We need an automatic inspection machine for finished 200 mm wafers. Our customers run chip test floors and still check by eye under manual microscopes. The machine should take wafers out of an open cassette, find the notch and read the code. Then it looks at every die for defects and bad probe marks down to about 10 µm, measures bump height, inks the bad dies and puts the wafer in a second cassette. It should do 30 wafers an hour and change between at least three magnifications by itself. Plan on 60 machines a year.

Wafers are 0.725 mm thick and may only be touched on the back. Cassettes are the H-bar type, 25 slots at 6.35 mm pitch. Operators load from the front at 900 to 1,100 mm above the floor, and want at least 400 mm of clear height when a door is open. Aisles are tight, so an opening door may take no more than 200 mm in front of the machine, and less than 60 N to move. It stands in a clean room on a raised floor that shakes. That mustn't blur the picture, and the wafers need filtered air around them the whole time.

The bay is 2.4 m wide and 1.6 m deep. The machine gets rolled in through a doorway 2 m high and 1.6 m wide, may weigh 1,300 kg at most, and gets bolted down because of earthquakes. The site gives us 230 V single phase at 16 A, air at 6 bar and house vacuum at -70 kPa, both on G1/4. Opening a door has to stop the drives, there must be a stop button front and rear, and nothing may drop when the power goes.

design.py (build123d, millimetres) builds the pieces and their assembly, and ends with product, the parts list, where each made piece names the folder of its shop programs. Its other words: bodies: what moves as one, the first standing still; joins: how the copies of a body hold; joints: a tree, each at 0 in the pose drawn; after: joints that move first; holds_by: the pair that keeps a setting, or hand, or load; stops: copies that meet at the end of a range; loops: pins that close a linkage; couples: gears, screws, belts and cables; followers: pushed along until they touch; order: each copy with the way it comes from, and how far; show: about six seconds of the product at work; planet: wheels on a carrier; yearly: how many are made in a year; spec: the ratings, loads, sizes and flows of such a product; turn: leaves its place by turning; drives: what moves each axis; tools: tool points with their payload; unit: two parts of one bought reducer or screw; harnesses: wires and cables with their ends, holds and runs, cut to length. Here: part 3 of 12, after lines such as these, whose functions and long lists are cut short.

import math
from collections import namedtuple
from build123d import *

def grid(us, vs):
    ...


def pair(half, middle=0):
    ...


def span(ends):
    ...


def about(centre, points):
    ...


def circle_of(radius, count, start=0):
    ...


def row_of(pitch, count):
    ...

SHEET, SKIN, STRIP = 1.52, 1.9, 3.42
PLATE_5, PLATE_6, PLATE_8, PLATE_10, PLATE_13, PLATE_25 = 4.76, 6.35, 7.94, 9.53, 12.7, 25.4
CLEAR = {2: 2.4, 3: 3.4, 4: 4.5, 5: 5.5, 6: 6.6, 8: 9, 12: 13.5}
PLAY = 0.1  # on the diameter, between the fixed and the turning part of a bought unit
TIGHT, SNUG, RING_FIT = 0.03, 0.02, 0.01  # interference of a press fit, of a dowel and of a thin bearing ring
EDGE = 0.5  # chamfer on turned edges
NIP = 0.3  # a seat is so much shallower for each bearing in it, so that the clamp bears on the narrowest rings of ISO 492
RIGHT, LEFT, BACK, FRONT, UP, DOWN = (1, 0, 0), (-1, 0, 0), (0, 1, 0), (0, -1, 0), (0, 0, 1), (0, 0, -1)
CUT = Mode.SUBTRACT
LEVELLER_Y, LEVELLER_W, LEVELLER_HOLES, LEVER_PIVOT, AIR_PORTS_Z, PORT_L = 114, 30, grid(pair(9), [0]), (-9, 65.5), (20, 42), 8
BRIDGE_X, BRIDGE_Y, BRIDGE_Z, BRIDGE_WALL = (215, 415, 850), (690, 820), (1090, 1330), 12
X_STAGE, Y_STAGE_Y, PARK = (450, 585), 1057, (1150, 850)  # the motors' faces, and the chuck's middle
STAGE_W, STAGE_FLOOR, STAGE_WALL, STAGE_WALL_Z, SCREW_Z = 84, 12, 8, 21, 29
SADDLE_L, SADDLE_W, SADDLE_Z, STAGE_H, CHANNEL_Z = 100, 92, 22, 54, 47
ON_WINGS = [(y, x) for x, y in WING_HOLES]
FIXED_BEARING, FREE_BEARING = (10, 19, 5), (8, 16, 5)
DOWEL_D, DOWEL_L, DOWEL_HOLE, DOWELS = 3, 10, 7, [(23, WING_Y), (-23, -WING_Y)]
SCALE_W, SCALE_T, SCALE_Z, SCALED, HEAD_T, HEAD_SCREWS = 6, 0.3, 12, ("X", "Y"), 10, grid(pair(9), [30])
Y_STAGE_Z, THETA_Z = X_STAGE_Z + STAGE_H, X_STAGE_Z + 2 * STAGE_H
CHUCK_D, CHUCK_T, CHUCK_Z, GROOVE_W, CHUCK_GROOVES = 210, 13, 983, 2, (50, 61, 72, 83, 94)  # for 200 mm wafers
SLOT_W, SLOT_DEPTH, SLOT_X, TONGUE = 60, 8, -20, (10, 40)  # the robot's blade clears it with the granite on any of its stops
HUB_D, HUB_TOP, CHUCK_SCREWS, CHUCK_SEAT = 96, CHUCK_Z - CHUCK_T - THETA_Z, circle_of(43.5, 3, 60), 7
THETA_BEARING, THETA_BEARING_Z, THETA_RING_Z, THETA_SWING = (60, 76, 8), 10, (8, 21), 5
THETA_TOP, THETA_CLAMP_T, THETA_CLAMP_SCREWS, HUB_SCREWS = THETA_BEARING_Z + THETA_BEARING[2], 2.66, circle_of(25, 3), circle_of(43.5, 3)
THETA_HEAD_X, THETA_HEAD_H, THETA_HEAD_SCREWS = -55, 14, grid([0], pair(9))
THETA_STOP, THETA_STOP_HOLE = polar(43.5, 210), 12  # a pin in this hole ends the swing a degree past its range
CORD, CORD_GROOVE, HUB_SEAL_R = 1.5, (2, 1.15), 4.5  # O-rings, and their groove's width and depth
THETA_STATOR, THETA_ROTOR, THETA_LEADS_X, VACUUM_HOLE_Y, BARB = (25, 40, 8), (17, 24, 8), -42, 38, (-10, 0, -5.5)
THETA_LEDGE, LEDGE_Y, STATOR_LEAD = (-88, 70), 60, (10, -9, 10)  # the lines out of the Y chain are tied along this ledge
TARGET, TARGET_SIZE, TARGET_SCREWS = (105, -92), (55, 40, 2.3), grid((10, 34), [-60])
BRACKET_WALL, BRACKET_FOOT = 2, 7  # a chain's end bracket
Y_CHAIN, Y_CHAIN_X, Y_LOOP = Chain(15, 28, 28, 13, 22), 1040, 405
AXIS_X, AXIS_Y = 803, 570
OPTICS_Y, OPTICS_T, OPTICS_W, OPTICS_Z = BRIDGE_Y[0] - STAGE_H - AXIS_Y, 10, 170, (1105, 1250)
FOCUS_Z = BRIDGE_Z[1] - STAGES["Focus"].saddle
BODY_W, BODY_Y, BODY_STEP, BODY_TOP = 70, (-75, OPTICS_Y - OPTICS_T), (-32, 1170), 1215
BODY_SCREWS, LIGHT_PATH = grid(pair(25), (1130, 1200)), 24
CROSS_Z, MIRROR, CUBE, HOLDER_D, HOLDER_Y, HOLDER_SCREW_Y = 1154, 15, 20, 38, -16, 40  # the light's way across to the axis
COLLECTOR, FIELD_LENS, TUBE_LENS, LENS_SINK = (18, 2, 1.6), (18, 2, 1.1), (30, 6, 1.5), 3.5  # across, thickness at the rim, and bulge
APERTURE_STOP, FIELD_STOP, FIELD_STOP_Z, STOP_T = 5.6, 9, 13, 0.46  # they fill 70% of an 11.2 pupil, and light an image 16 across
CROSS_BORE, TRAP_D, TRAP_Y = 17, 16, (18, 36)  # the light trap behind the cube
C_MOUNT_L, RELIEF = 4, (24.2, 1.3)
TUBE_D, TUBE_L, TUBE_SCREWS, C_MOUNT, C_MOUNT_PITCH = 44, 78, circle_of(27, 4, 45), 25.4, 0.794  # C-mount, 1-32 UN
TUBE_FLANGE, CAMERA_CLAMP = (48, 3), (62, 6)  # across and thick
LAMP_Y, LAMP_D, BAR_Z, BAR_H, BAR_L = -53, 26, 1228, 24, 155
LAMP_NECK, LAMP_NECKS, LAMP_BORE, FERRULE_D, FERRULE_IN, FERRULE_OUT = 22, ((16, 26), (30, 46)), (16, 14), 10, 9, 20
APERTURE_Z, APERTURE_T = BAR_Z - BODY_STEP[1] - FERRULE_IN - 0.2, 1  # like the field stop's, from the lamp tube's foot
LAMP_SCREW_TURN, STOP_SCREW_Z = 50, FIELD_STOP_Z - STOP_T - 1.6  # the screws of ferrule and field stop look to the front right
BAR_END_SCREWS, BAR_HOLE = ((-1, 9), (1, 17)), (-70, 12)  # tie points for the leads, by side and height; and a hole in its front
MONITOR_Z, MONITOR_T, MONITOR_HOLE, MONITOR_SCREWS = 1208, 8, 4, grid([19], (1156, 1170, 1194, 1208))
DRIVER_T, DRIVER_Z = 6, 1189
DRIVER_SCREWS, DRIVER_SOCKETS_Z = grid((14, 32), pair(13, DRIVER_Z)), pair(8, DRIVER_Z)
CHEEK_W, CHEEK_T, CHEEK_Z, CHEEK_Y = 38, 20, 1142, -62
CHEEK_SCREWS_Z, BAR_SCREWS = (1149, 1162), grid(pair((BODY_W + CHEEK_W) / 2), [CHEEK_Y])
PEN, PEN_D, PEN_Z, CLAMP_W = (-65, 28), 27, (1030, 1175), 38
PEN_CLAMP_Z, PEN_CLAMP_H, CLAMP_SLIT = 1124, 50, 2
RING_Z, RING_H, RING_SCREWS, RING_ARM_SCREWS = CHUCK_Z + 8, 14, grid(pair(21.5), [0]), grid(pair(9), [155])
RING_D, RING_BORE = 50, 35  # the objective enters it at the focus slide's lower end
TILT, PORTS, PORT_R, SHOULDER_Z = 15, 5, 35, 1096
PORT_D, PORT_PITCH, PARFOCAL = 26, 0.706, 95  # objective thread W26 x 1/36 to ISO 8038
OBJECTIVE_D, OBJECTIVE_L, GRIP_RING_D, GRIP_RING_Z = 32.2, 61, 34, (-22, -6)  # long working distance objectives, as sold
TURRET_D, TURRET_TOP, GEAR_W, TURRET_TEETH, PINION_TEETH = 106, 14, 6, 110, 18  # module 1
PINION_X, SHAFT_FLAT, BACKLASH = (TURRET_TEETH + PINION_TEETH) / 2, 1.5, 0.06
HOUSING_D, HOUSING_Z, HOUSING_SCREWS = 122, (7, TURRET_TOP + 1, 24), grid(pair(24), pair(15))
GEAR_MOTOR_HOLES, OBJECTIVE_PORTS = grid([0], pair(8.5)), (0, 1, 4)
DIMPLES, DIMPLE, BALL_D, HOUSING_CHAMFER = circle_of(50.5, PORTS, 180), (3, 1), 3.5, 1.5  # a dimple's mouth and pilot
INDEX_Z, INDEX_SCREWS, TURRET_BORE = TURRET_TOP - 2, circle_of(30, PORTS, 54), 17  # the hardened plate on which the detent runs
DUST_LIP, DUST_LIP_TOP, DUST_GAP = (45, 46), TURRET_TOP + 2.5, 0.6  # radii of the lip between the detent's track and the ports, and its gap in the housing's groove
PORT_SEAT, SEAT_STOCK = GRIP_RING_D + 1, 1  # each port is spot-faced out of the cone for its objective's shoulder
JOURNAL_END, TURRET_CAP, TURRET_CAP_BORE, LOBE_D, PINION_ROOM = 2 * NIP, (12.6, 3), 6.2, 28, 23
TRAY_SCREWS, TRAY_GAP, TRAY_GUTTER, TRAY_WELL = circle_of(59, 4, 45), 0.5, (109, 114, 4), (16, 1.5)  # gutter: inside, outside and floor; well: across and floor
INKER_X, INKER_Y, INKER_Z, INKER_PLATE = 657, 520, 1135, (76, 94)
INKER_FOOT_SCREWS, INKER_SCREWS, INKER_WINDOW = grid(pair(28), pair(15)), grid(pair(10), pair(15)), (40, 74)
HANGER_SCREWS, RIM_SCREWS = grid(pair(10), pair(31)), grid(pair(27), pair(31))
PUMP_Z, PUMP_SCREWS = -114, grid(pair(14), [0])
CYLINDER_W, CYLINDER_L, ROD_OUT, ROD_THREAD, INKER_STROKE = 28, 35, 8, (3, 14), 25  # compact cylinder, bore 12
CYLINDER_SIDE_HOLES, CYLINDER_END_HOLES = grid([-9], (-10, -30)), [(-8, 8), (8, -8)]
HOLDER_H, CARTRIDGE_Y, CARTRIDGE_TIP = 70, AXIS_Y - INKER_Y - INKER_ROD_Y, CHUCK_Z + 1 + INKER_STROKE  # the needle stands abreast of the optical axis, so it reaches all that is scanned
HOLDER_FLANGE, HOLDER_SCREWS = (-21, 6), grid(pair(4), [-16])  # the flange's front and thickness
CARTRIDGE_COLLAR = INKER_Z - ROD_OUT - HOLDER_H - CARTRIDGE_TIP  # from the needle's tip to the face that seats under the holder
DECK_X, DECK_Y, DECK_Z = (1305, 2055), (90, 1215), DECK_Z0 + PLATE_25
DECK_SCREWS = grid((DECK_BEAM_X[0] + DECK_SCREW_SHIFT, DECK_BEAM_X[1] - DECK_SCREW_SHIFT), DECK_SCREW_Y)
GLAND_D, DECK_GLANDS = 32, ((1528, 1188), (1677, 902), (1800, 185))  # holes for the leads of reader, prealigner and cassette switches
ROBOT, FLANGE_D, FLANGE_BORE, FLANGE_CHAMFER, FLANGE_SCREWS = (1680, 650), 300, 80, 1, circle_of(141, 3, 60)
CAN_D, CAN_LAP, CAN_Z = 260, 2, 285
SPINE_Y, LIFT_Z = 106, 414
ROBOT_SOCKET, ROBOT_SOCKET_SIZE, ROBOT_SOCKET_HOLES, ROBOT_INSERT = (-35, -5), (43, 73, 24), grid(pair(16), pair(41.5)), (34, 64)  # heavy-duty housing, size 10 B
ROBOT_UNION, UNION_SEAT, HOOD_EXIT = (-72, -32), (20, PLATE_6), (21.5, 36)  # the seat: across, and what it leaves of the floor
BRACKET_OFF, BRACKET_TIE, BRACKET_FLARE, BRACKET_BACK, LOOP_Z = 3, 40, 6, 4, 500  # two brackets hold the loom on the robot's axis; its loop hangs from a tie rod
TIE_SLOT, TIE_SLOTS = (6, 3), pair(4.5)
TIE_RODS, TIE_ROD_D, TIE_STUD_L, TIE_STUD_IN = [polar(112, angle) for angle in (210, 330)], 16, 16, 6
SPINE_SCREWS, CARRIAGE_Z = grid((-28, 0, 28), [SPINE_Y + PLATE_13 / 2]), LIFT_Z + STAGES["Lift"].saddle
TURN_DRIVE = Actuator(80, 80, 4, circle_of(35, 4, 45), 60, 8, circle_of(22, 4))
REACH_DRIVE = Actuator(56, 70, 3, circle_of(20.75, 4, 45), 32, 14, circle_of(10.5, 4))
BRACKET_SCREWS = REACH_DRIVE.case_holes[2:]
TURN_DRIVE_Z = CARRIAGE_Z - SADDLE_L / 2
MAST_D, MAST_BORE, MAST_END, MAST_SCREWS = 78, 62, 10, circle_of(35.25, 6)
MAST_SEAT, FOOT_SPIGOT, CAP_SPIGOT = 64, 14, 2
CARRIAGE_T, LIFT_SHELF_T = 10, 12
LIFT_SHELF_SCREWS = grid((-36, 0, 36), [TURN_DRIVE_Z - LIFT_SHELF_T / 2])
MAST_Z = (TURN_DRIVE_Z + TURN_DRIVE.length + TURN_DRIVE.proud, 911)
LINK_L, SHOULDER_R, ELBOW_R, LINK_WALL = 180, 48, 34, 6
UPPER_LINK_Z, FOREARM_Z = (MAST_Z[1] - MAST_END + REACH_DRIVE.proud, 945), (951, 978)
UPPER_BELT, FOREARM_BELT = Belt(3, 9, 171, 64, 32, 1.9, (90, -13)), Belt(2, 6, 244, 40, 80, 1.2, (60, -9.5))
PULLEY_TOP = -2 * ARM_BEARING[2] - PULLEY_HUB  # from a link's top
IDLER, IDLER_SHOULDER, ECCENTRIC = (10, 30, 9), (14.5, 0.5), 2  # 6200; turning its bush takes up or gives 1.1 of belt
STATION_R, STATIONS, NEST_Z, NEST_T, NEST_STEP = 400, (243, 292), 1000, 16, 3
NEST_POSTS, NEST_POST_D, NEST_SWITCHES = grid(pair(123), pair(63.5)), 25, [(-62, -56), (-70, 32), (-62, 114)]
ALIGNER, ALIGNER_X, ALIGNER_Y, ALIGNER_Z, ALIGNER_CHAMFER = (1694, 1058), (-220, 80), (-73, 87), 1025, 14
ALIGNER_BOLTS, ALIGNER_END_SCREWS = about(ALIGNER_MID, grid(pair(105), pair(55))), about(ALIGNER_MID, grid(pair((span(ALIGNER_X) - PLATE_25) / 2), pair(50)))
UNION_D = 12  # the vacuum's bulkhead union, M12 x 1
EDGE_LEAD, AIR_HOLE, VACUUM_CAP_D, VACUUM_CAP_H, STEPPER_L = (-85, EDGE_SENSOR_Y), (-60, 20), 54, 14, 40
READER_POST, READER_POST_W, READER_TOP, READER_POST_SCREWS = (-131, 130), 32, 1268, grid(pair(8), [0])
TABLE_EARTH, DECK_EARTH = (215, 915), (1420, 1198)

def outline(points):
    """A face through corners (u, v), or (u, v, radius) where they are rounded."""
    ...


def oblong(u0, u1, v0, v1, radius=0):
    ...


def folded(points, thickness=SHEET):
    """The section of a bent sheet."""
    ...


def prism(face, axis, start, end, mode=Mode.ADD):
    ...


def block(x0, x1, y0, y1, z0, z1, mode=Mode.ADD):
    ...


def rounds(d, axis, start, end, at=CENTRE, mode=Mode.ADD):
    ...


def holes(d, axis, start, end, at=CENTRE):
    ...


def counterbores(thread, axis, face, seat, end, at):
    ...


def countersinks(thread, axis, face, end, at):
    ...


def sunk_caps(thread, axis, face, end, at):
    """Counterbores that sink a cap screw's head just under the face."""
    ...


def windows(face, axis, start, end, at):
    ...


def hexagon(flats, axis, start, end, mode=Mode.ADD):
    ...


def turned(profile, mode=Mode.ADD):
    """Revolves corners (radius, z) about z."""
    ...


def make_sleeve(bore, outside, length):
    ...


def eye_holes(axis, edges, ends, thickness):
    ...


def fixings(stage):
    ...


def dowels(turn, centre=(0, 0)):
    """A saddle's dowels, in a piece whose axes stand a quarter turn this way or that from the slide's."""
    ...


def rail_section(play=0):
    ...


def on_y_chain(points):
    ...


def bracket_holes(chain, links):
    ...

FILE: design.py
def make_theta_base():
    """Its left arm takes the moving end of the Y chain, its front tab the target."""
    half, arm = SADDLE_W / 2, Y_CHAIN_X - PARK[0] - Y_CHAIN.wide / 2 - BRACKET_WALL - BRACKET_FOOT - 1
    with BuildPart() as base:
        prism(outline([(half, -70, 4), (half, THETA_LEDGE[1], 4), (*THETA_LEDGE, 4), (THETA_LEDGE[0], 25, 6), (arm, 25, 2), (arm, -25, 2), (-half, -25, 6), (-half, -50, 4), (0, -50, 6), (0, -70, 4)]), "z", 0, PLATE_6)
        rounds(THETA_BEARING[0] + 4, "z", 0, THETA_BEARING_Z)
        rounds(THETA_BEARING[0], "z", 0, THETA_TOP - NIP)
        holes(THETA_STATOR[1] + PLAY / 2, "z", THETA_BEARING_Z, THETA_TOP)
        holes(30, "z", 0, THETA_TOP)
        holes(3, "z", THETA_TOP - 11, THETA_TOP, THETA_CLAMP_SCREWS)
        holes(3, "z", 0, PLATE_6, about((THETA_HEAD_X, 0), THETA_HEAD_SCREWS) + about((-PARK[0], -PARK[1]), on_y_chain(bracket_holes(Y_CHAIN, Y_CHAIN.upper))))
        holes(DOWEL_D + SNUG, "z", 0, PLATE_6, dowels(-1))
        prism(oblong(THETA_LEADS_X, 6, *pair(6, LEDGE_Y - 3), 6), "z", 0, PLATE_6, CUT)  # the motor's lead and the vacuum tube dive through this slot,
        prism(oblong(*pair(6), 0, LEDGE_Y, 6), "z", 0, 4.5, CUT)  # run in this channel,
        prism(oblong(*pair(6), 0, 30, 6), "z", 0, 7, CUT)  # and rise here
        holes(THETA_STOP_HOLE, "z", 0, PLATE_6, [THETA_STOP])
        holes(CLEAR[4], "z", 0, PLATE_6, ON_WINGS)
        holes(4, "z", 0, PLATE_6, TARGET_SCREWS)
    return base.part


def make_theta_clamp():
    """Holds the bearing's inner ring down, clear of the bonded stator; its screws are set to 0.4 N m with thread locker."""
    with BuildPart() as clamp:
        add(make_sleeve(THETA_STATOR[1] + 1, THETA_BEARING[0] + 4, THETA_CLAMP_T))
        countersinks(3, "z", THETA_CLAMP_T, 0, THETA_CLAMP_SCREWS)
    return clamp.part


def make_theta_ring():
    """The bearing's outer ring lies on its lip."""
    low, high, seat, rim = THETA_RING_Z[0], THETA_RING_Z[1] - NIP, THETA_BEARING[1] / 2, HUB_D / 2
    with BuildPart() as ring:
        turned([(seat - 2.5, low), (rim - EDGE, low), (rim, low + EDGE), (rim, high), (seat + EDGE, high), (seat, high - EDGE), (seat, THETA_BEARING_Z), (seat - 2.5, THETA_BEARING_Z)])
        holes(3, "z", low, high, HUB_SCREWS + CHUCK_SCREWS)
        holes(DOWEL_D - SNUG, "z", low, high, [THETA_STOP])
    return ring.part


def round_channel(half_width):
    return oblong(*pair(half_width), -half_width, VACUUM_HOLE_Y + half_width, half_width)


def make_theta_hub():
    """Its spigot clamps the bearing's outer ring, and its stub carries the rotor. The vacuum rises through the stub, and crosses under the chuck."""
    under, stub, pilot, (wide, deep) = THETA_RING_Z[1], (THETA_ROTOR[0] - PLAY / 2) / 2, (THETA_BEARING[1] - PLAY / 2) / 2, CORD_GROOVE
    with BuildPart() as hub:
        turned([(0, THETA_BEARING_Z), (stub - EDGE, THETA_BEARING_Z), (stub, THETA_BEARING_Z + EDGE), (stub, THETA_TOP), (10, THETA_TOP), (10, under), (35, under), (35, THETA_TOP),
                (pilot, THETA_TOP), (pilot, under), (HUB_D / 2, under), (HUB_D / 2, HUB_TOP - EDGE), (HUB_D / 2 - EDGE, HUB_TOP), (0, HUB_TOP)])
        holes(5, "z", THETA_BEARING_Z, THETA_TOP)
        holes(2.5, "z", THETA_TOP, HUB_TOP)
        holes(CLEAR[3], "z", under, HUB_TOP, CHUCK_SCREWS)
        countersinks(3, "z", HUB_TOP, under, HUB_SCREWS)
        prism(round_channel(1.5), "z", HUB_TOP - deep, HUB_TOP, CUT)
        prism(round_channel(HUB_SEAL_R + wide / 2) - round_channel(HUB_SEAL_R - wide / 2), "z", HUB_TOP - deep, HUB_TOP, CUT)
    return hub.part


def make_hub_seal():
    """An O-ring, as it lies in its groove."""
    with BuildPart() as seal:
        with BuildSketch(Plane.XZ):
            with Locations((HUB_SEAL_R, 0)):
                Circle(CORD / 2)
        revolve(axis=-Axis.Z, revolution_arc=180)
        mirror(about=Plane.XZ.offset(-VACUUM_HOLE_Y / 2))
        rounds(CORD, "y", 0, VACUUM_HOLE_Y, grid(pair(HUB_SEAL_R), [0]))
    return seal.part


def make_theta_scale():
    with BuildPart() as tape:
        add(make_sleeve(HUB_D, HUB_D + 2 * SCALE_T, SCALE_W))
        block(-HUB_D, 0, *pair(12), 0, SCALE_W, Mode.INTERSECT)
    return tape.part


def make_theta_head():
    with BuildPart() as head:
        prism(oblong(*pair(6), *pair(13), 1), "z", 0, THETA_HEAD_H)
        holes(CLEAR[3], "z", 0, THETA_HEAD_H, THETA_HEAD_SCREWS)
    return head.part


def make_chuck():
    """Vacuum chuck, z from its lapped face. The grooves end short of the blade's slot."""
    with BuildPart() as chuck:
        rounds(CHUCK_D, "z", -CHUCK_T, 0)
        with BuildSketch() as grooves:
            for radius in reversed(CHUCK_GROOVES):
                Circle(radius + GROOVE_W / 2)
                Circle(radius - GROOVE_W / 2, mode=CUT)
            with Locations((CHUCK_D / 2, 0)):
                Rectangle(CHUCK_D, SLOT_W + 8, mode=CUT)
            fillet([corner for corner in grooves.vertices() if corner.X > 0], 0.8)
            with PolarLocations(sum(CHUCK_GROOVES) / len(CHUCK_GROOVES), 3, 90, 270):
                Rectangle(CHUCK_GROOVES[-1] - CHUCK_GROOVES[0], GROOVE_W)
            add(oblong(*pair(GROOVE_W / 2), VACUUM_HOLE_Y - GROOVE_W / 2, CHUCK_GROOVES[1], GROOVE_W / 2))
        extrude(grooves.sketch, -0.5, mode=CUT)
        holes(1.6, "z", -CHUCK_T, 0, [(0, VACUUM_HOLE_Y)])
        with BuildSketch() as slot:
            add(oblong(SLOT_X, CHUCK_D, *pair(SLOT_W / 2), 6))
            add(oblong(2 * SLOT_X, TONGUE[1], *pair(TONGUE[0] / 2), TONGUE[0] / 2), mode=CUT)
            fillet(slot.vertices().group_by(Axis.X)[0].sort_by(Axis.Y)[1:3], 6)
        extrude(slot.sketch, -SLOT_DEPTH, mode=CUT)
        counterbores(3, "z", 0, -CHUCK_SEAT, -CHUCK_T, CHUCK_SCREWS)
    return chuck.part


def make_target_bracket():
    wide, deep, thick = TARGET_SIZE
    (left, right), (front, rear) = pair(wide / 2, TARGET[0]), pair(deep / 2, TARGET[1])
    with BuildPart() as bracket:
        prism(outline([(2, -52, 3), (2, -70, 3), (45, -70, 7), (left, front), (right, front), (right, rear), (left - 4, rear, 7), (55, -52, 6)]), "z", 0, PLATE_6)
        block(left, right, front, rear, 0, CHUCK_Z - thick - THETA_Z - PLATE_6)
        holes(CLEAR[4], "z", 0, PLATE_6, TARGET_SCREWS)
    return bracket.part


def make_target():
    with BuildPart() as glass:
        block(*pair(TARGET_SIZE[0] / 2), *pair(TARGET_SIZE[1] / 2), -TARGET_SIZE[2], 0)
    return glass.part


# ---- Microscope ----
def turret_place():
    """From the optical axis; the rear port stands upright on it."""
    return Pos(0, 0, SHOULDER_Z) * Rot(-TILT, 0, 0) * Pos(0, -PORT_R, 0)


def port(k):
    return Rot(0, 0, 360 * k / PORTS) * Pos(0, PORT_R, 0) * Rot(TILT, 0, 0)


def pen_clamp_screws():
    return grid([PEN[0]], pair(15, PEN_CLAMP_Z + PEN_CLAMP_H / 2))


def make_optics_plate():
    with BuildPart() as plate:
        prism(oblong(*pair(OPTICS_W / 2), *OPTICS_Z, 4), "y", BODY_Y[1], OPTICS_Y)
        sunk_caps(4, "y", BODY_Y[1], OPTICS_Y, about((0, FOCUS_Z), ON_WINGS))
        sunk_caps(4, "y", OPTICS_Y, BODY_Y[1], BODY_SCREWS + pen_clamp_screws())
        holes(DOWEL_D + SNUG, "y", BODY_Y[1], OPTICS_Y, dowels(-1, (0, FOCUS_Z)))
    return plate.part


def make_illuminator():
    """The flash comes down the front bore to a mirror, crosses to the beam splitter, and goes down through the objective."""
    (front, rear), (step_y, step_z) = BODY_Y, BODY_STEP
    seat = turret_place() * Pos(0, 0, HOUSING_Z[2])
    with BuildPart() as body:
        prism(outline([(front, SHOULDER_Z), (rear, SHOULDER_Z), (rear, BODY_TOP), (step_y, BODY_TOP), (step_y, step_z), (front, step_z)]), "x", *pair(BODY_W / 2))
        split(bisect_by=Plane(seat), keep=Keep.TOP)
        holes(LIGHT_PATH, "z", SHOULDER_Z, BODY_TOP)
        holes(MIRROR - 1, "y", LAMP_Y, rear, [(0, CROSS_Z)])
        holes(CROSS_BORE, "y", LAMP_Y + 13, rear, [(0, CROSS_Z)])
        holes(HOLDER_D, "y", HOLDER_Y, rear, [(0, CROSS_Z)])
        holes(4, "x", 0, BODY_W / 2, [(HOLDER_SCREW_Y, CROSS_Z)])
        holes(22, "z", CROSS_Z - MIRROR / 2, step_z, [(0, LAMP_Y)])
        holes(4, "y", rear - 10, rear, BODY_SCREWS)
        holes(3, "z", BODY_TOP - 9, BODY_TOP, TUBE_SCREWS)
        for side in pair(BODY_W / 2):
            holes(4, "x", side, 0.7 * side, grid([CHEEK_Y], CHEEK_SCREWS_Z))
        with Locations(*[seat * Pos(x, y) for x, y in HOUSING_SCREWS]):
            Cylinder(2, 22, mode=CUT)
    return body.part


def make_fold_mirror():
    half = MIRROR / 2
    with BuildPart() as mirror_prism:
        prism(outline([(-half, -half), (half, -half), (-half, half)]), "x", -half, half)
    return mirror_prism.part


def make_beam_splitter():
    with BuildPart() as cube:
        Box(CUBE, CUBE, CUBE)
    return cube.part


def make_splitter_holder():
    """Slides into the cross bore and plugs it. z runs rearward from the optical axis; the cube's pocket opens to -y."""
    radius, front, rear = (HOLDER_D - PLAY / 2) / 2, HOLDER_Y, BODY_Y[1] - 0.5
    with BuildPart() as holder:
        turned([(0, front), (radius - EDGE, front), (radius, front + EDGE), (radius, rear - EDGE), (radius - EDGE, rear), (0, rear)])
        prism(oblong(*pair(CUBE / 2 + 3.5), *pair(CUBE / 2 + PLAY), 3.5), "y", -radius, CUBE / 2, CUT)
        holes(FIELD_LENS[0] + PLAY, "z", front, front + LENS_SINK)
        holes(TRAP_D, "z", front, TRAP_Y[1])
        holes(CUBE - 2, "y", 0, radius)
        holes(6, "z", rear - 14, rear)  # for a puller
    return holder.part


def make_light_trap():
    """Black glass swallows the half of the flash that passes the cube; what its slanted face reflects meets the bore's black wall."""
    with BuildPart() as trap:
        rounds(TRAP_D - PLAY, "z", *TRAP_Y)
        split(bisect_by=Plane((0, 0, TRAP_Y[0] + TRAP_D / 2), z_dir=(0, -1, 1)), keep=Keep.TOP)
    return trap.part


def make_camera_tube():
    seat, depth, neck, mount = (TUBE_LENS[0] + PLAY) / 2, TUBE_LENS[1] + LENS_SINK, RELIEF[0] / 2, C_MOUNT / 2
    rim, flange = TUBE_FLANGE[0] / 2, TUBE_FLANGE[1]
    with BuildPart() as barrel:
        turned([(seat, 0), (rim, 0), (rim, flange), (TUBE_D / 2, flange), (TUBE_D / 2, TUBE_L), (neck, TUBE_L), (neck, TUBE_L + RELIEF[1]), (mount, TUBE_L + RELIEF[1]), (mount, TUBE_L + C_MOUNT_L - EDGE),
                (mount - EDGE, TUBE_L + C_MOUNT_L), (10, TUBE_L + C_MOUNT_L), (10, TUBE_L - 6), (13, TUBE_L - 6), (13, depth), (seat, depth)])
    return barrel.part


def make_camera_clamp():
    """Presses the tube's flange down. Slackened, it lets the camera turn until its rows lie along the scan."""
    (across_it, top), (flange, seat) = CAMERA_CLAMP, TUBE_FLANGE
    rim, recess, bore, gap = across_it / 2, (flange + PLAY) / 2, TUBE_D / 2 + 0.2, 0.3
    with BuildPart() as ring:
        turned([(recess, gap), (rim, gap), (rim, top - EDGE), (rim - EDGE, top), (bore, top), (bore, seat), (recess, seat)])
        holes(CLEAR[3], "z", 0, top, TUBE_SCREWS)
    return ring.part


def make_camera():
    with BuildPart() as camera:
        prism(oblong(*pair(31), *pair(31), 3), "z", 0, 60)
        prism(oblong(*pair(26), *pair(22), 3), "z", 60, 107)
        holes(C_MOUNT, "z", 0, 12)
    return camera.part


def make_lamp_tube():
    """The web under the light guide's ferrule is the aperture stop; field stop and collector lens go in from below, and the flash monitor looks in from the left."""
    length, radius, seat, depth = BAR_Z - BODY_STEP[1], LAMP_D / 2, (COLLECTOR[0] + PLAY) / 2, COLLECTOR[1] + LENS_SINK - 4
    (bore, upper), socket, spigot, collar = (size / 2 for size in LAMP_BORE), FERRULE_D / 2, (22 - PLAY) / 2, LAMP_NECKS[0][0]
    with BuildPart() as barrel:
        turned([(bore, depth), (seat, depth), (seat, -4), (spigot, -4), (spigot, 0), (radius + 1, 0), (radius + 1, collar), (radius, collar), (radius, length), (spigot, length),
                (spigot, length + 4), (socket, length + 4), (socket, APERTURE_Z), (APERTURE_STOP / 2, APERTURE_Z), (APERTURE_STOP / 2, APERTURE_Z - APERTURE_T), (upper, APERTURE_Z - APERTURE_T),
                (upper, FIELD_STOP_Z), (bore, FIELD_STOP_Z)])
        for ends in LAMP_NECKS:
            revolve(Plane.XZ * oblong(LAMP_NECK / 2, LAMP_D, *ends), Axis.Z, mode=CUT)
        with Locations(*seats(FRONT, -radius, grid([0], (STOP_SCREW_Z, length - FERRULE_IN / 2)), Rot(0, 0, LAMP_SCREW_TURN))):
            Cylinder(1.5, 2 * radius, mode=CUT)
        holes(MONITOR_HOLE, "x", -radius, 0, [(0, MONITOR_Z - BODY_STEP[1])])
    return barrel.part


def make_ferrule():
    """The light guide's end; its shoulder lies on z = 0."""
    shank, tip = (FERRULE_D - PLAY) / 2, -BAR_H - FERRULE_IN
    with BuildPart() as ferrule:
        turned([(0, tip), (shank - EDGE, tip), (shank, tip + EDGE), (shank, 0), (7, 0), (7, 4), (6, 4), (6, FERRULE_OUT), (0, FERRULE_OUT)])
    return ferrule.part


def make_flash_monitor():
    """Lies on the left cheek's face, and reaches round it to the lamp tube. The computer evens out the flashes by its reading."""
    face, snout = CHEEK_T / 2, (CHEEK_Y - LAMP_Y, MONITOR_Z)
    with BuildPart() as monitor:
        prism(oblong(8, 30, 1148, 1216, 1), "y", face, face + MONITOR_T)
        prism(oblong(-7, 9, 1174, 1224, 1), "y", snout[0] - 7, face + MONITOR_T - 2)
        rounds(7, "x", (LAMP_NECK - BODY_W) / 2 + 0.5, -7, [snout])
        holes(CLEAR[4], "y", face, face + MONITOR_T, MONITOR_SCREWS)
    return monitor.part


def make_turret_driver():
    face = -CHEEK_T / 2
    with BuildPart() as driver:
        prism(oblong(10, 36, *pair(18, DRIVER_Z), 1), "y", face - DRIVER_T, face)
        for z in DRIVER_SOCKETS_Z:
            block(18, 28, face - DRIVER_T - 6, face, *pair(5, z))
        holes(CLEAR[3], "y", face - DRIVER_T, face, DRIVER_SCREWS)
    return driver.part


def make_lamp_cheek():
    """One piece serves both sides: on the left it carries the flash monitor, on the right the turret's driver."""
    with BuildPart() as cheek:
        block(0, CHEEK_W, *pair(CHEEK_T / 2), CHEEK_Z, BAR_Z)
        prism(oblong(-10, 10, BODY_STEP[1] + 2, BAR_Z + 10, 5), "y", *pair(CHEEK_T / 2), CUT)
        counterbores(4, "x", CHEEK_W, 27, 0, grid([0], CHEEK_SCREWS_Z))
        holes(4, "z", BAR_Z - 12, BAR_Z, [(CHEEK_W / 2, 0)])
        holes(4, "y", *pair(CHEEK_T / 2), MONITOR_SCREWS)
        holes(3, "y", *pair(CHEEK_T / 2), DRIVER_SCREWS)
    return cheek.part


def make_lamp_bar():
    with BuildPart() as bar:
        block(*pair(BAR_L / 2), *pair(20, LAMP_Y), 0, BAR_H)
        holes(22, "z", 0, 5, [(0, LAMP_Y)])
        holes(FERRULE_D + 0.5, "z", 0, BAR_H, [(0, LAMP_Y)])
        counterbores(4, "z", BAR_H, 12, 0, BAR_SCREWS)
        for side, z in BAR_END_SCREWS:
            holes(3, "x", side * BAR_L / 2, side * (BAR_L / 2 - 12), [(LAMP_Y - 12, z)])
        holes(5, "y", LAMP_Y - 20, LAMP_Y - 16, [BAR_HOLE])
    return bar.part


def pen_grip(height, screws_z):
    """Bore, slit toward -y, and the holes of the screws that draw it shut."""
    holes(PEN_D, "z", 0, height)
    block(*pair(CLAMP_SLIT / 2), -30, 0, 0, height, CUT)
    holes(4, "x", -CLAMP_W / 2, 0, grid([-22], screws_z))
    counterbores(4, "x", CLAMP_W / 2, 9, 0, grid([-22], screws_z))


def make_pen_clamp():
    rear = BODY_Y[1] - PEN[1]
    with BuildPart() as clamp:
        block(*pair(CLAMP_W / 2), -30, rear, 0, PEN_CLAMP_H)
        pen_grip(PEN_CLAMP_H, pair(15, PEN_CLAMP_H / 2))
        holes(4, "y", rear - 10, rear, grid([0], pair(15, PEN_CLAMP_H / 2)))
    return clamp.part


def make_pen(length):
    radius = (PEN_D - TIGHT) / 2
    with BuildPart() as pen:
        turned([(0, 0), (4, 0), (radius, 14), (radius, length), (4, length), (4, length + 14), (0, length + 14)])
    return pen.part


def make_ring_arm():
    """Hangs from the bridge, and holds the dark-field ring round the field of view."""
    low, rise = RING_Z + RING_H, BRIDGE_Y[0] - AXIS_Y + 15
    with BuildPart() as arm:
        prism(folded([(0, low), (rise, low, 7.5), (rise, BRIDGE_Z[0] - PLATE_5, 7.5), (rise + 32, BRIDGE_Z[0] - PLATE_5)], PLATE_5), "x", *pair(18))
        rounds(RING_D, "z", low, low + PLATE_5)
        holes(RING_BORE, "z", low, low + PLATE_5)
        holes(CLEAR[3], "z", low, low + PLATE_5, RING_SCREWS)
        holes(CLEAR[4], "z", BRIDGE_Z[0] - PLATE_5, BRIDGE_Z[0], RING_ARM_SCREWS)
    return arm.part


def make_ring_light():
    with BuildPart() as ring:
        turned([(RING_D / 2 - 2, 0), (RING_D / 2, 0), (RING_D / 2, RING_H), (RING_BORE / 2, RING_H), (RING_BORE / 2, 6)])
        holes(3, "z", RING_H - 6, RING_H, RING_SCREWS)
        with Locations(*[facing(FRONT, Rot(0, 0, turn), 0, -RING_D / 2, RING_H / 2) for turn in pair(60)]):  # the grub screws of its diffuser
            Cylinder(1.5, 2, mode=CUT)
    return ring.part


# ---- Turret ----
def gear(teeth):
    """Involute teeth of module 1 and 20 degrees, each thinned by the backlash; the first lies on +x."""
    pitch, base = teeth / 2, teeth / 2 * math.cos(math.radians(20))
    root, tip = pitch - 1.25, pitch + 1
    foot = max(root, base)

    def unrolled(radius):
        return math.degrees(math.tan(math.acos(base / radius)) - math.acos(base / radius))

    def flank(k, side, radius):
        return Vector(*polar(radius, 360 * k / teeth + side * (math.degrees((math.pi / 4 - BACKLASH / 2) / pitch) + unrolled(pitch) - unrolled(max(radius, base)))))

    edges = []
    for k in range(teeth):
        edges += [Edge.make_three_point_arc(*[flank(k, side, radius) for radius in (foot, pitch, tip)]) for side in (-1, 1)]
        edges += [Edge.make_line(flank(k, -1, tip), flank(k, 1, tip)), Edge.make_line(flank(k, 1, root), flank(k + 1, -1, root))]
        edges += [Edge.make_line(flank(k, side, root), flank(k, side, foot)) for side in (-1, 1) if foot > root]
    return Face(Wire(edges))


def make_turret():
    lean, rim = math.tan(math.radians(TILT)), TURRET_D / 2
    nose, edge = ((radius - PORT_R) * lean - SEAT_STOCK for radius in (20, rim))
    with BuildPart() as turret:
        turned([(0, nose), (20, nose), (rim, edge), (rim, INDEX_Z), (0, INDEX_Z)])
        prism(gear(TURRET_TEETH), "z", TURRET_TOP - GEAR_W, INDEX_Z)
        holes(FIXED_BEARING[1] - RING_FIT, "z", nose, 2 * FIXED_BEARING[2])
        holes(TURRET_BORE, "z", 0, INDEX_Z)
        holes(3, "z", INDEX_Z - 11, INDEX_Z, INDEX_SCREWS)
        with Locations(*[port(k) for k in range(PORTS)]):
            Cylinder(PORT_D / 2, 3 * TURRET_TOP, mode=CUT)
            Cylinder(PORT_SEAT / 2, 5, align=(Align.CENTER, Align.CENTER, Align.MAX), mode=CUT)
    return turret.part


def index_section(stock=0):
    """With stock on the underside and on the detent's track."""
    (inside, outside), bore, rim, under, track = DUST_LIP, TURRET_BORE / 2, TURRET_D / 2, INDEX_Z - stock, TURRET_TOP + stock
    return [(bore, under), (rim, under), (rim, track), (outside, track), (outside, DUST_LIP_TOP), (inside, DUST_LIP_TOP), (inside, TURRET_TOP), (bore, TURRET_TOP)]


def make_index_plate():
    """Hardened and ground; the detent's ball drops into its dimples, and the lip keeps its dust and grease out of the ports."""
    (mouth, pilot), light = DIMPLE, PORT_R - (INDEX_Z + TURRET_TOP) / 2 * math.tan(math.radians(TILT))
    with BuildPart() as plate:
        turned(index_section())
        holes(LIGHT_PATH, "z", INDEX_Z, TURRET_TOP, circle_of(light, PORTS, 90))
        countersinks(3, "z", TURRET_TOP, INDEX_Z, INDEX_SCREWS)
        holes(pilot, "z", INDEX_Z, TURRET_TOP, DIMPLES)
        with Locations(*[(x, y, TURRET_TOP) for x, y in DIMPLES]):
            Cone(pilot / 2, mouth / 2, (mouth - pilot) / 2, align=(Align.CENTER, Align.CENTER, Align.MAX), mode=CUT)
    return plate.part


def make_turret_cap():
    """Clamps the inner rings against the journal's shoulder; its screw is set with thread locker."""
    return make_sleeve(TURRET_CAP_BORE, *TURRET_CAP)


def housing_plan():
    with BuildSketch() as plan:
        Circle(HOUSING_D / 2)
        with Locations((PINION_X, 0)):
            Circle(LOBE_D / 2)
        fillet([corner for corner in plan.vertices() if abs(corner.Y) > 1], 7)
    return plan.sketch


def make_gear_tray():
    """Shuts gear, pinion and detent in from below. What they shed stays in its gutter, behind the lip that runs round the turret."""
    top, bore, plan, (inside, outside, floor) = HOUSING_Z[0], TURRET_D / 2 + TRAY_GAP, housing_plan(), TRAY_GUTTER
    with BuildPart() as gear_tray:
        prism(plan, "z", 0, top)
        turned([(0, 0), (bore + HOUSING_CHAMFER, 0), (bore, HOUSING_CHAMFER), (bore, top), (0, top)], CUT)
        revolve(Plane.XZ * oblong(inside / 2, outside / 2, floor, top), Axis.Z, mode=CUT)
        holes(TRAY_WELL[0], "z", TRAY_WELL[1], top, [(PINION_X, 0)])
        holes(CLEAR[2], "z", 0, top, TRAY_SCREWS)
    return gear_tray.part


def make_turret_housing():
    skirt, under, top = HOUSING_Z
    shoulder, journal, plan = 2 * FIXED_BEARING[2], FIXED_BEARING[0] / 2, housing_plan()
    with BuildPart() as housing:
        prism(plan, "z", skirt, top)
        chamfer(housing.edges().group_by(Axis.Z)[-1], HOUSING_CHAMFER)
        holes(TRAY_GUTTER[1], "z", skirt, under)
        holes(PINION_ROOM, "z", skirt, under, [(PINION_X, 0)])
        revolve(Plane.XZ * oblong(DUST_LIP[0] - DUST_GAP, DUST_LIP[1] + DUST_GAP, under, DUST_LIP_TOP + DUST_GAP), Axis.Z, mode=CUT)
        holes(2, "z", skirt, under, TRAY_SCREWS)
        turned([(0, JOURNAL_END), (journal, JOURNAL_END), (journal, shoulder), (6.25, shoulder), (6.25, under), (0, under)])
        holes(6, "z", under, top, DIMPLES[:1])
        holes(8, "z", under, top, [(PINION_X, 0)])
        sunk_caps(2, "z", under, top, about((PINION_X, 0), GEAR_MOTOR_HOLES))
        sunk_caps(4, "z", under, top, HOUSING_SCREWS)
        holes(6, "z", 0, 17)
        with Locations(port(0) * Pos(0, 0, 20)):
            Cylinder(LIGHT_PATH / 2, 20, mode=CUT)
    return housing.part


def make_detent():
    """z from the middle of its ball, as that sits in a dimple."""
    with BuildPart() as sleeve:
        rounds(6, "z", -0.7, 13.3)
        holes(BALL_D + PLAY, "z", -0.7, 3)
        hexagon(3, "z", 10.5, 13.3, CUT)
    return sleeve.part


def make_detent_ball():
    with BuildPart() as ball:
        Sphere(BALL_D / 2)
    return ball.part


def make_objective():
    barrel, ring, (low, high) = OBJECTIVE_D / 2, GRIP_RING_D / 2, GRIP_RING_Z
    with BuildPart() as objective:
        turned([(0, -OBJECTIVE_L), (12.5, -OBJECTIVE_L), (barrel, 6 - OBJECTIVE_L), (barrel, low), (ring, low), (ring, high), (barrel, high), (barrel, 0), (PORT_D / 2, 0), (PORT_D / 2, 5), (0, 5)])
    return objective.part


def make_pinion():
    with BuildPart() as pinion:
        prism(gear(PINION_TEETH), "z", 0, GEAR_W)
        rounds(12, "z", -GEAR_W, 0)
        holes(4, "z", -GEAR_W, GEAR_W)
        holes(3, "x", 0, 6, [(0, -GEAR_W / 2)])
    return pinion.part


def make_gear_motor():
    with BuildPart() as case:
        rounds(22, "z", 0, 62)
        holes(4 + PLAY, "z", 0, 10)
        holes(2, "z", 0, 5, GEAR_MOTOR_HOLES)
    return case.part


def make_gear_motor_shaft():
    tip = TURRET_TOP - 2 * GEAR_W - HOUSING_Z[2]
    with BuildPart() as shaft:
        rounds(4, "z", tip, 10 - PLAY)
        block(SHAFT_FLAT, 2, *pair(2), tip, tip + 2 * GEAR_W, CUT)
    return shaft.part


# ---- Inker ----
def make_inker_arm():
    reach = BRIDGE_Y[0] - INKER_Y
    with BuildPart() as arm:
        prism(outline([(-15, PLATE_6), (15, PLATE_6), (15, reach - 10, 7), (38, reach - 10), (38, reach), (-38, reach), (-38, reach - 10), (-15, reach - 10, 7)]), "z", *pair(25))
        holes(CLEAR[5], "y", reach - 10, reach, INKER_FOOT_SCREWS)
        holes(4, "y", PLATE_6, PLATE_6 + 16, INKER_SCREWS)
    return arm.part

def make_inker_plate():
    wide, high = INKER_PLATE
    with BuildPart() as plate:
        prism(oblong(*pair(wide / 2), *pair(high / 2), 3), "y", -PLATE_13, 0)
        prism(oblong(*pair(INKER_WINDOW[0] / 2), *pair(INKER_WINDOW[1] / 2), 5), "y", -PLATE_13, -10, CUT)
        holes(CLEAR[4], "y", -PLATE_13, 0, INKER_SCREWS + HANGER_SCREWS + RIM_SCREWS)
        holes(4, "x", wide / 2 - 10, wide / 2, [(-PLATE_13 / 2, -z) for _, z in CYLINDER_SIDE_HOLES])
    return plate.part


def make_pump_hanger():
    with BuildPart() as hanger:
        prism(oblong(*pair(35), PUMP_Z - 12, INKER_PLATE[1] / 2, 4), "y", 0, PLATE_6)
        holes(4, "y", 0, PLATE_6, HANGER_SCREWS + RIM_SCREWS)
        holes(CLEAR[4], "y", 0, PLATE_6, INKER_SCREWS + about((0, PUMP_Z), PUMP_SCREWS))
    return hanger.part


def make_ink_pump():
    with BuildPart() as pump:
        block(*pair(30), -32, 0, *pair(26))
        holes(20, "y", -32, 0, grid(pair(30), pair(26)))
        rounds(30, "y", -35, -32)
        rounds(10, "y", -41, -35)
        hexagon(5, "y", -41, -37, CUT)
        holes(4, "y", -8, 0, PUMP_SCREWS)
    return pump.part


def cylinder_ports(stroke):
    return [(0, -18), (0, 8 - CYLINDER_L - stroke)]


def cylinder_body(stroke):
    half = CYLINDER_W / 2
    prism(oblong(-half, half, -half, half, 3), "z", -CYLINDER_L - stroke, 0)
    holes(CLEAR[4], "x", -half, half, CYLINDER_SIDE_HOLES)
    rounds(9, "y", -half - PORT_L, -half, cylinder_ports(stroke))  # push-in throttles
    holes(4, "y", -half - PORT_L, -half, cylinder_ports(stroke))


def make_inker_cylinder():
    """The rod leaves at z = 0, and a profile rail runs along its back."""
    with BuildPart() as barrel:
        cylinder_body(INKER_STROKE)
        holes(6 + PLAY, "z", -INKER_STROKE - 15, 0)
        prism(Pos(0, CYLINDER_W / 2) * rail_section(), "z", -CYLINDER_L - INKER_STROKE, 0)
    return barrel.part


def make_inker_rod():
    """Rod, end plate and ball-guided table. The micrometer stop on its tail lands on the cylinder, and so sets the needle's height over the wafer."""
    half, stop = CYLINDER_W / 2, -CYLINDER_L - 2 * INKER_STROKE
    under, back, lug, tail = half + 2, half + 12, stop - 5, stop - 11
    with BuildPart() as table:
        prism(outline([(HOLDER_FLANGE[0], 0), (under, 0), (under, lug), (-7, lug), (-7, tail), (back, tail), (back, ROD_OUT), (HOLDER_FLANGE[0], ROD_OUT)]), "x", *pair(12))
        prism(Pos(0, half) * rail_section(PLAY / 2), "z", lug, 0, CUT)
        rounds(6, "z", PLAY - INKER_STROKE - 15, 0)
        rounds(6, "z", tail - 4, stop)
        rounds(11, "z", tail - 18, tail - 4)
        holes(3, "z", 0, ROD_OUT, HOLDER_SCREWS)
    return table.part


def make_air_cylinder(stroke):
    """The rod leaves at z = 0; it has flats, and can't turn."""
    length = CYLINDER_L + stroke
    with BuildPart() as barrel:
        cylinder_body(stroke)
        hexagon(6 + PLAY, "z", -stroke - 15, 0, CUT)
        holes(4, "z", -length, 9 - length, CYLINDER_END_HOLES)
    return barrel.part


def make_air_cylinder_rod(stroke):
    with BuildPart() as rod:
        hexagon(6, "z", -stroke - 15, ROD_THREAD[0])
        rounds(4, "z", *ROD_THREAD)
    return rod.part


def make_cartridge_holder():
    """Hangs under the slide's end plate."""
    front, flange = HOLDER_FLANGE
    with BuildPart() as holder:
        prism(outline([(front, 0), (front, -flange), (-8, -flange, 5), (-8, -HOLDER_H), (CARTRIDGE_Y + 8, -HOLDER_H), (CARTRIDGE_Y + 8, 16 - HOLDER_H), (8, 16 - HOLDER_H, 5), (8, 0)]), "x", *pair(8))
        holes(CLEAR[3], "z", -flange, 0, HOLDER_SCREWS)
        holes(8, "z", -HOLDER_H, 16 - HOLDER_H, [(0, CARTRIDGE_Y)])
        holes(3, "x", -8, 0, [(CARTRIDGE_Y, 8 - HOLDER_H)])
    return holder.part


def make_ink_cartridge():
    with BuildPart() as cartridge:
        turned([(0, 0), (0.6, 0), (0.6, 22), (3.98, 32), (3.98, 85), (0, 85)])
        rounds(11, "z", CARTRIDGE_COLLAR - 3, CARTRIDGE_COLLAR)
    return cartridge.part


# ---- Deck and robot ----
def nest_place(station):
    return Pos(*ROBOT) * Rot(0, 0, station - 90) * Pos(0, STATION_R)


def nest_posts():
    return [tuple((nest_place(station) * Pos(*post)).position)[:2] for station in STATIONS for post in NEST_POSTS]


def under_deck_screws():
    return nest_posts() + about(ALIGNER, ALIGNER_BOLTS + about(READER_POST, READER_POST_SCREWS))


def make_deck():
    with BuildPart() as deck:
        prism(oblong(*DECK_X, *DECK_Y, 8), "z", 0, PLATE_25)
        holes(CAN_D + 4, "z", 0, PLATE_25, [ROBOT])
        holes(GLAND_D, "z", 0, PLATE_25, DECK_GLANDS)
        holes(6, "z", 0, PLATE_25, about(ROBOT, FLANGE_SCREWS))
        holes(CLEAR[6], "z", 0, PLATE_25, under_deck_screws())
        sunk_caps(6, "z", PLATE_25, 0, DECK_SCREWS)
        holes(16, "z", 0, PLATE_25, about(ALIGNER, [AIR_HOLE]))
        holes(5, "z", 0, 14, [DECK_EARTH])
        eye_holes("y", DECK_Y, DECK_X, PLATE_25)
    return deck.part


def make_cable_bush():
    """Its ribs are squeezed in the hole."""
    radius = GLAND_D / 2
    ribs = [corner for z in (-9, -6, -3) for corner in ((radius + 0.25, z), (radius - 0.3, z))]
    with BuildPart() as bush:
        turned([(radius - 1.5, -12), (radius - 0.5, -12), *ribs, (radius, 0), (radius + 2, 0), (radius + 2, 1.5), (radius - 1.5, 1.5, 1.4)])
    return bush.part


def make_robot_flange():
    bore, can, rim = FLANGE_BORE / 2, CAN_D / 2, FLANGE_D / 2
    with BuildPart() as flange:
        turned([(bore, 0), (can - 2.5, 0), (can - 2.5, CAN_LAP), (can + 0.5, CAN_LAP), (can + 0.5, 0), (rim, 0), (rim, PLATE_13 - FLANGE_CHAMFER), (rim - FLANGE_CHAMFER, PLATE_13), (bore, PLATE_13)])
        holes(CLEAR[6], "z", 0, PLATE_13, FLANGE_SCREWS)
        sunk_caps(6, "z", PLATE_13, 0, SPINE_SCREWS)
        holes(5, "z", 0, TIE_STUD_IN + 3, TIE_RODS)
    return flange.part


def make_robot_spine():
    with BuildPart() as spine:
        block(*pair(STAGE_W / 2), SPINE_Y, SPINE_Y + PLATE_13, CAN_Z, DECK_Z)
        holes(6, "z", CAN_Z, CAN_Z + 18, SPINE_SCREWS)
        holes(6, "z", DECK_Z - 18, DECK_Z, SPINE_SCREWS)
        holes(4, "y", SPINE_Y, SPINE_Y + PLATE_13, [(y, LIFT_Z + x) for x, y in fixings("Lift")])
    return spine.part


def make_tie_rod():
    """Two of them and the spine join flange and floor into a cage."""
    length = DECK_Z - CAN_Z
    with BuildPart() as rod:
        rounds(TIE_ROD_D, "z", 0, length)
        holes(5, "z", 0, 15)
        holes(5, "z", length - 15, length)
    return rod.part


def make_robot_floor():
    with BuildPart() as floor:
        rounds(CAN_D, "z", -PLATE_13, -CAN_LAP)
        rounds(CAN_D - 2 * SHEET - 0.5, "z", -CAN_LAP, 0)
        sunk_caps(6, "z", -PLATE_13, 0, SPINE_SCREWS)
        holes(CLEAR[5], "z", -PLATE_13, 0, TIE_RODS)
        windows(oblong(*pair(ROBOT_INSERT[0] / 2 + 1), *pair(ROBOT_INSERT[1] / 2 + 1), 7), "z", -PLATE_13, 0, [ROBOT_SOCKET])
        holes(4, "z", -PLATE_13, 0, about(ROBOT_SOCKET, ROBOT_SOCKET_HOLES))
        holes(UNION_D + 0.5, "z", -PLATE_13, 0, [ROBOT_UNION])
        holes(UNION_SEAT[0], "z", -PLATE_13, -UNION_SEAT[1], [ROBOT_UNION])
    return floor.part


def make_lift_carriage():
    face = SPINE_Y - STAGE_H
    with BuildPart() as carriage:
        block(*pair(SADDLE_W / 2), face - CARRIAGE_T, face, TURN_DRIVE_Z - LIFT_SHELF_T, TURN_DRIVE_Z + SADDLE_L)
        sunk_caps(4, "y", face - CARRIAGE_T, face, about((0, CARRIAGE_Z), ON_WINGS))
        sunk_caps(4, "y", face, face - CARRIAGE_T, LIFT_SHELF_SCREWS)
        holes(DOWEL_D + SNUG, "y", face - CARRIAGE_T, face, dowels(1, (0, CARRIAGE_Z)))
    return carriage.part


def make_robot_socket():
    """z from the floor's underside."""
    wide, long, high = ROBOT_SOCKET_SIZE
    with BuildPart() as socket:
        prism(oblong(*pair(wide / 2), *pair(long / 2 + 10), 4), "z", -4, 0)
        prism(oblong(*pair(wide / 2), *pair(long / 2), 4), "z", -high, 0)
        prism(oblong(*pair(ROBOT_INSERT[0] / 2), *pair(ROBOT_INSERT[1] / 2), 6), "z", 0, PLATE_13 + 3)
        holes(2, "z", -high, 6 - high, grid(row_of(4.5, 6), row_of(6, 7)))  # contacts
        holes(CLEAR[4], "z", -4, 0, ROBOT_SOCKET_HOLES)
    return socket.part


def make_loom_bracket():
    """Hangs under an actuator, and holds the loom on its axis; above and below the tie it falls back, so that the twisting wires touch no edge."""
    half, (low, high) = BRACKET_SCREWS[1][0] + 4.5, pair(10, -BRACKET_TIE)
    with BuildPart() as bracket:
        prism(folded([(-BRACKET_OFF - BRACKET_FLARE, low - BRACKET_FLARE), (-BRACKET_OFF, low), (-BRACKET_OFF, high), (-BRACKET_OFF - BRACKET_BACK, 0), (-half, 0)]), "x", *pair(half))
        holes(CLEAR[3], "z", -SHEET, 0, BRACKET_SCREWS)
        windows(oblong(*pair(TIE_SLOT[1] / 2), *pair(TIE_SLOT[0] / 2), 1), "y", -BRACKET_OFF - SHEET, -BRACKET_OFF, grid(TIE_SLOTS, [-BRACKET_TIE]))
    return bracket.part


def make_lift_shelf():
    """The turning actuator stands on it."""
    rear, radius, levels = SPINE_Y - STAGE_H - CARRIAGE_T, SADDLE_W / 2, (TURN_DRIVE_Z - LIFT_SHELF_T, TURN_DRIVE_Z)
    with BuildPart() as shelf:
        prism(outline([(-radius, rear), (-radius, -radius, radius), (radius, -radius, radius), (radius, rear)]), "z", *levels)
        holes(CLEAR[4], "z", *levels, TURN_DRIVE.case_holes)
        holes(30, "z", *levels)
        holes(4, "y", rear - 15, rear, LIFT_SHELF_SCREWS)
        holes(3, "z", *levels, BRACKET_SCREWS)
    return shelf.part


def make_actuator_case(unit):
    with BuildPart() as case:
        rounds(unit.d, "z", -unit.length, 0)
        holes(unit.output_d + PLAY, "z", -15, 0)
        holes(10, "z", -unit.length, 0)
        holes(unit.thread, "z", -10, 0, unit.case_holes)
        holes(unit.thread, "z", -unit.length, 10 - unit.length, unit.case_holes)
    return case.part


def make_actuator_output(unit):
    with BuildPart() as output:
        rounds(unit.output_d, "z", PLAY / 2 - 15, unit.proud)
        holes(10, "z", -15, unit.proud)
        holes(4, "z", unit.proud - 10, unit.proud, unit.output_holes)
    return output.part


def make_mast():
    length = span(MAST_Z) - 2 * MAST_END + CAP_SPIGOT
    with BuildPart() as mast:
        add(make_sleeve(MAST_BORE, MAST_D, length))
        holes(MAST_SEAT, "z", 0, FOOT_SPIGOT + 1)
        holes(MAST_SEAT, "z", length - CAP_SPIGOT - 1, length)
        holes(3, "z", length - 11, length, MAST_SCREWS)
        for axis, side in grid("xy", pair(MAST_D / 2)):
            countersinks(4, axis, side, side / 2, [(0, FOOT_SPIGOT / 2)])
    return mast.part


def make_mast_foot():
    pilot, top = (MAST_SEAT - PLAY / 2) / 2, MAST_END + FOOT_SPIGOT
    with BuildPart() as foot:
        turned([(10, 0), (MAST_D / 2 - EDGE, 0), (MAST_D / 2, EDGE), (MAST_D / 2, MAST_END), (pilot, MAST_END), (pilot, top - EDGE), (pilot - EDGE, top), (26, top), (26, MAST_END), (10, MAST_END)])
        holes(CLEAR[4], "z", 0, MAST_END, TURN_DRIVE.output_holes)
        for axis in "xy":
            holes(4, axis, -pilot, pilot, [(0, MAST_END + FOOT_SPIGOT / 2)])
    return foot.part


def pulley_radius(belt, teeth):
    return belt.pitch * (teeth / (2 * math.pi) - 0.125)


def pulley_width(belt):
    return belt.wide + 2


def pulley_z(belt):
    """The pulleys' lower edge, from their link's top."""
    return PULLEY_TOP - pulley_width(belt)


def belt_teeth(belt, teeth, start):
    """The gaps are drilled from above, and end a millimetre short."""
    radius, top = pulley_radius(belt, teeth), start + pulley_width(belt)
    rounds(2 * radius, "z", start, top)
    holes(belt.gap, "z", start + 1, top, circle_of(radius - 0.075 * belt.pitch, teeth))


def make_mast_cap():
    """Its neck is the pulley round which the upper link's belt walks."""
    neck, top = (UPPER_LINK_Z[1] + z - MAST_Z[1] for z in (pulley_z(UPPER_BELT), PULLEY_TOP))
    with BuildPart() as cap:
        rounds(MAST_D, "z", CAP_SPIGOT - MAST_END, 0)
        rounds(MAST_SEAT - PLAY / 2, "z", -MAST_END, 0)
        rounds(2 * pulley_radius(UPPER_BELT, UPPER_BELT.near), "z", 0, neck)
        belt_teeth(UPPER_BELT, UPPER_BELT.near, neck)
        holes(REACH_DRIVE.output_d + 2, "z", -MAST_END, top)
        sunk_caps(3, "z", 0, -MAST_END, MAST_SCREWS)
        sunk_caps(3, "z", top, -MAST_END, REACH_DRIVE.case_holes)
    return cap.part


def round_wheels(wheels):
    """What a band encloses that runs anticlockwise round wheels (x, y, radius); one with a negative radius presses on its back."""
    runs = list(zip(wheels, wheels[1:] + wheels[:1]))
    normals = [math.degrees(math.atan2(b[1] - a[1], b[0] - a[0]) - math.acos((a[2] - b[2]) / math.dist(a[:2], b[:2]))) for a, b in runs]
    on = lambda wheel, angle: Vector(wheel[:2]) + Vector(*polar(wheel[2], angle))
    edges = []
    for (wheel, following), arrives, leaves in zip(runs, normals[-1:] + normals, normals):
        wrap = (leaves - arrives) % math.copysign(360, wheel[2])
        edges += [Edge.make_three_point_arc(*[on(wheel, arrives + wrap * k / 2) for k in range(3)]), Edge.make_line(on(wheel, leaves), on(following, leaves))]
    return Face(Wire(edges))


def wrapped(near, far):
    """Two circles a link's length apart, with their common tangents."""
    return round_wheels([(0, 0, near), (LINK_L, 0, far)])


def idler_z(belt):
    return PULLEY_TOP - (pulley_width(belt) + IDLER[2]) / 2


def idler_screw(belt):
    return about(belt.idler, [(ECCENTRIC, 0)])


def lid_screws(radius):
    sides = [(x, side * (radius + (ELBOW_R - radius) * x / LINK_L - LINK_WALL / 2)) for x, side in grid(pair(35, LINK_L / 2), (-1, 1))]
    return sides + about((LINK_L, 0), [polar(ELBOW_R - LINK_WALL / 2, angle) for angle in pair(20)])
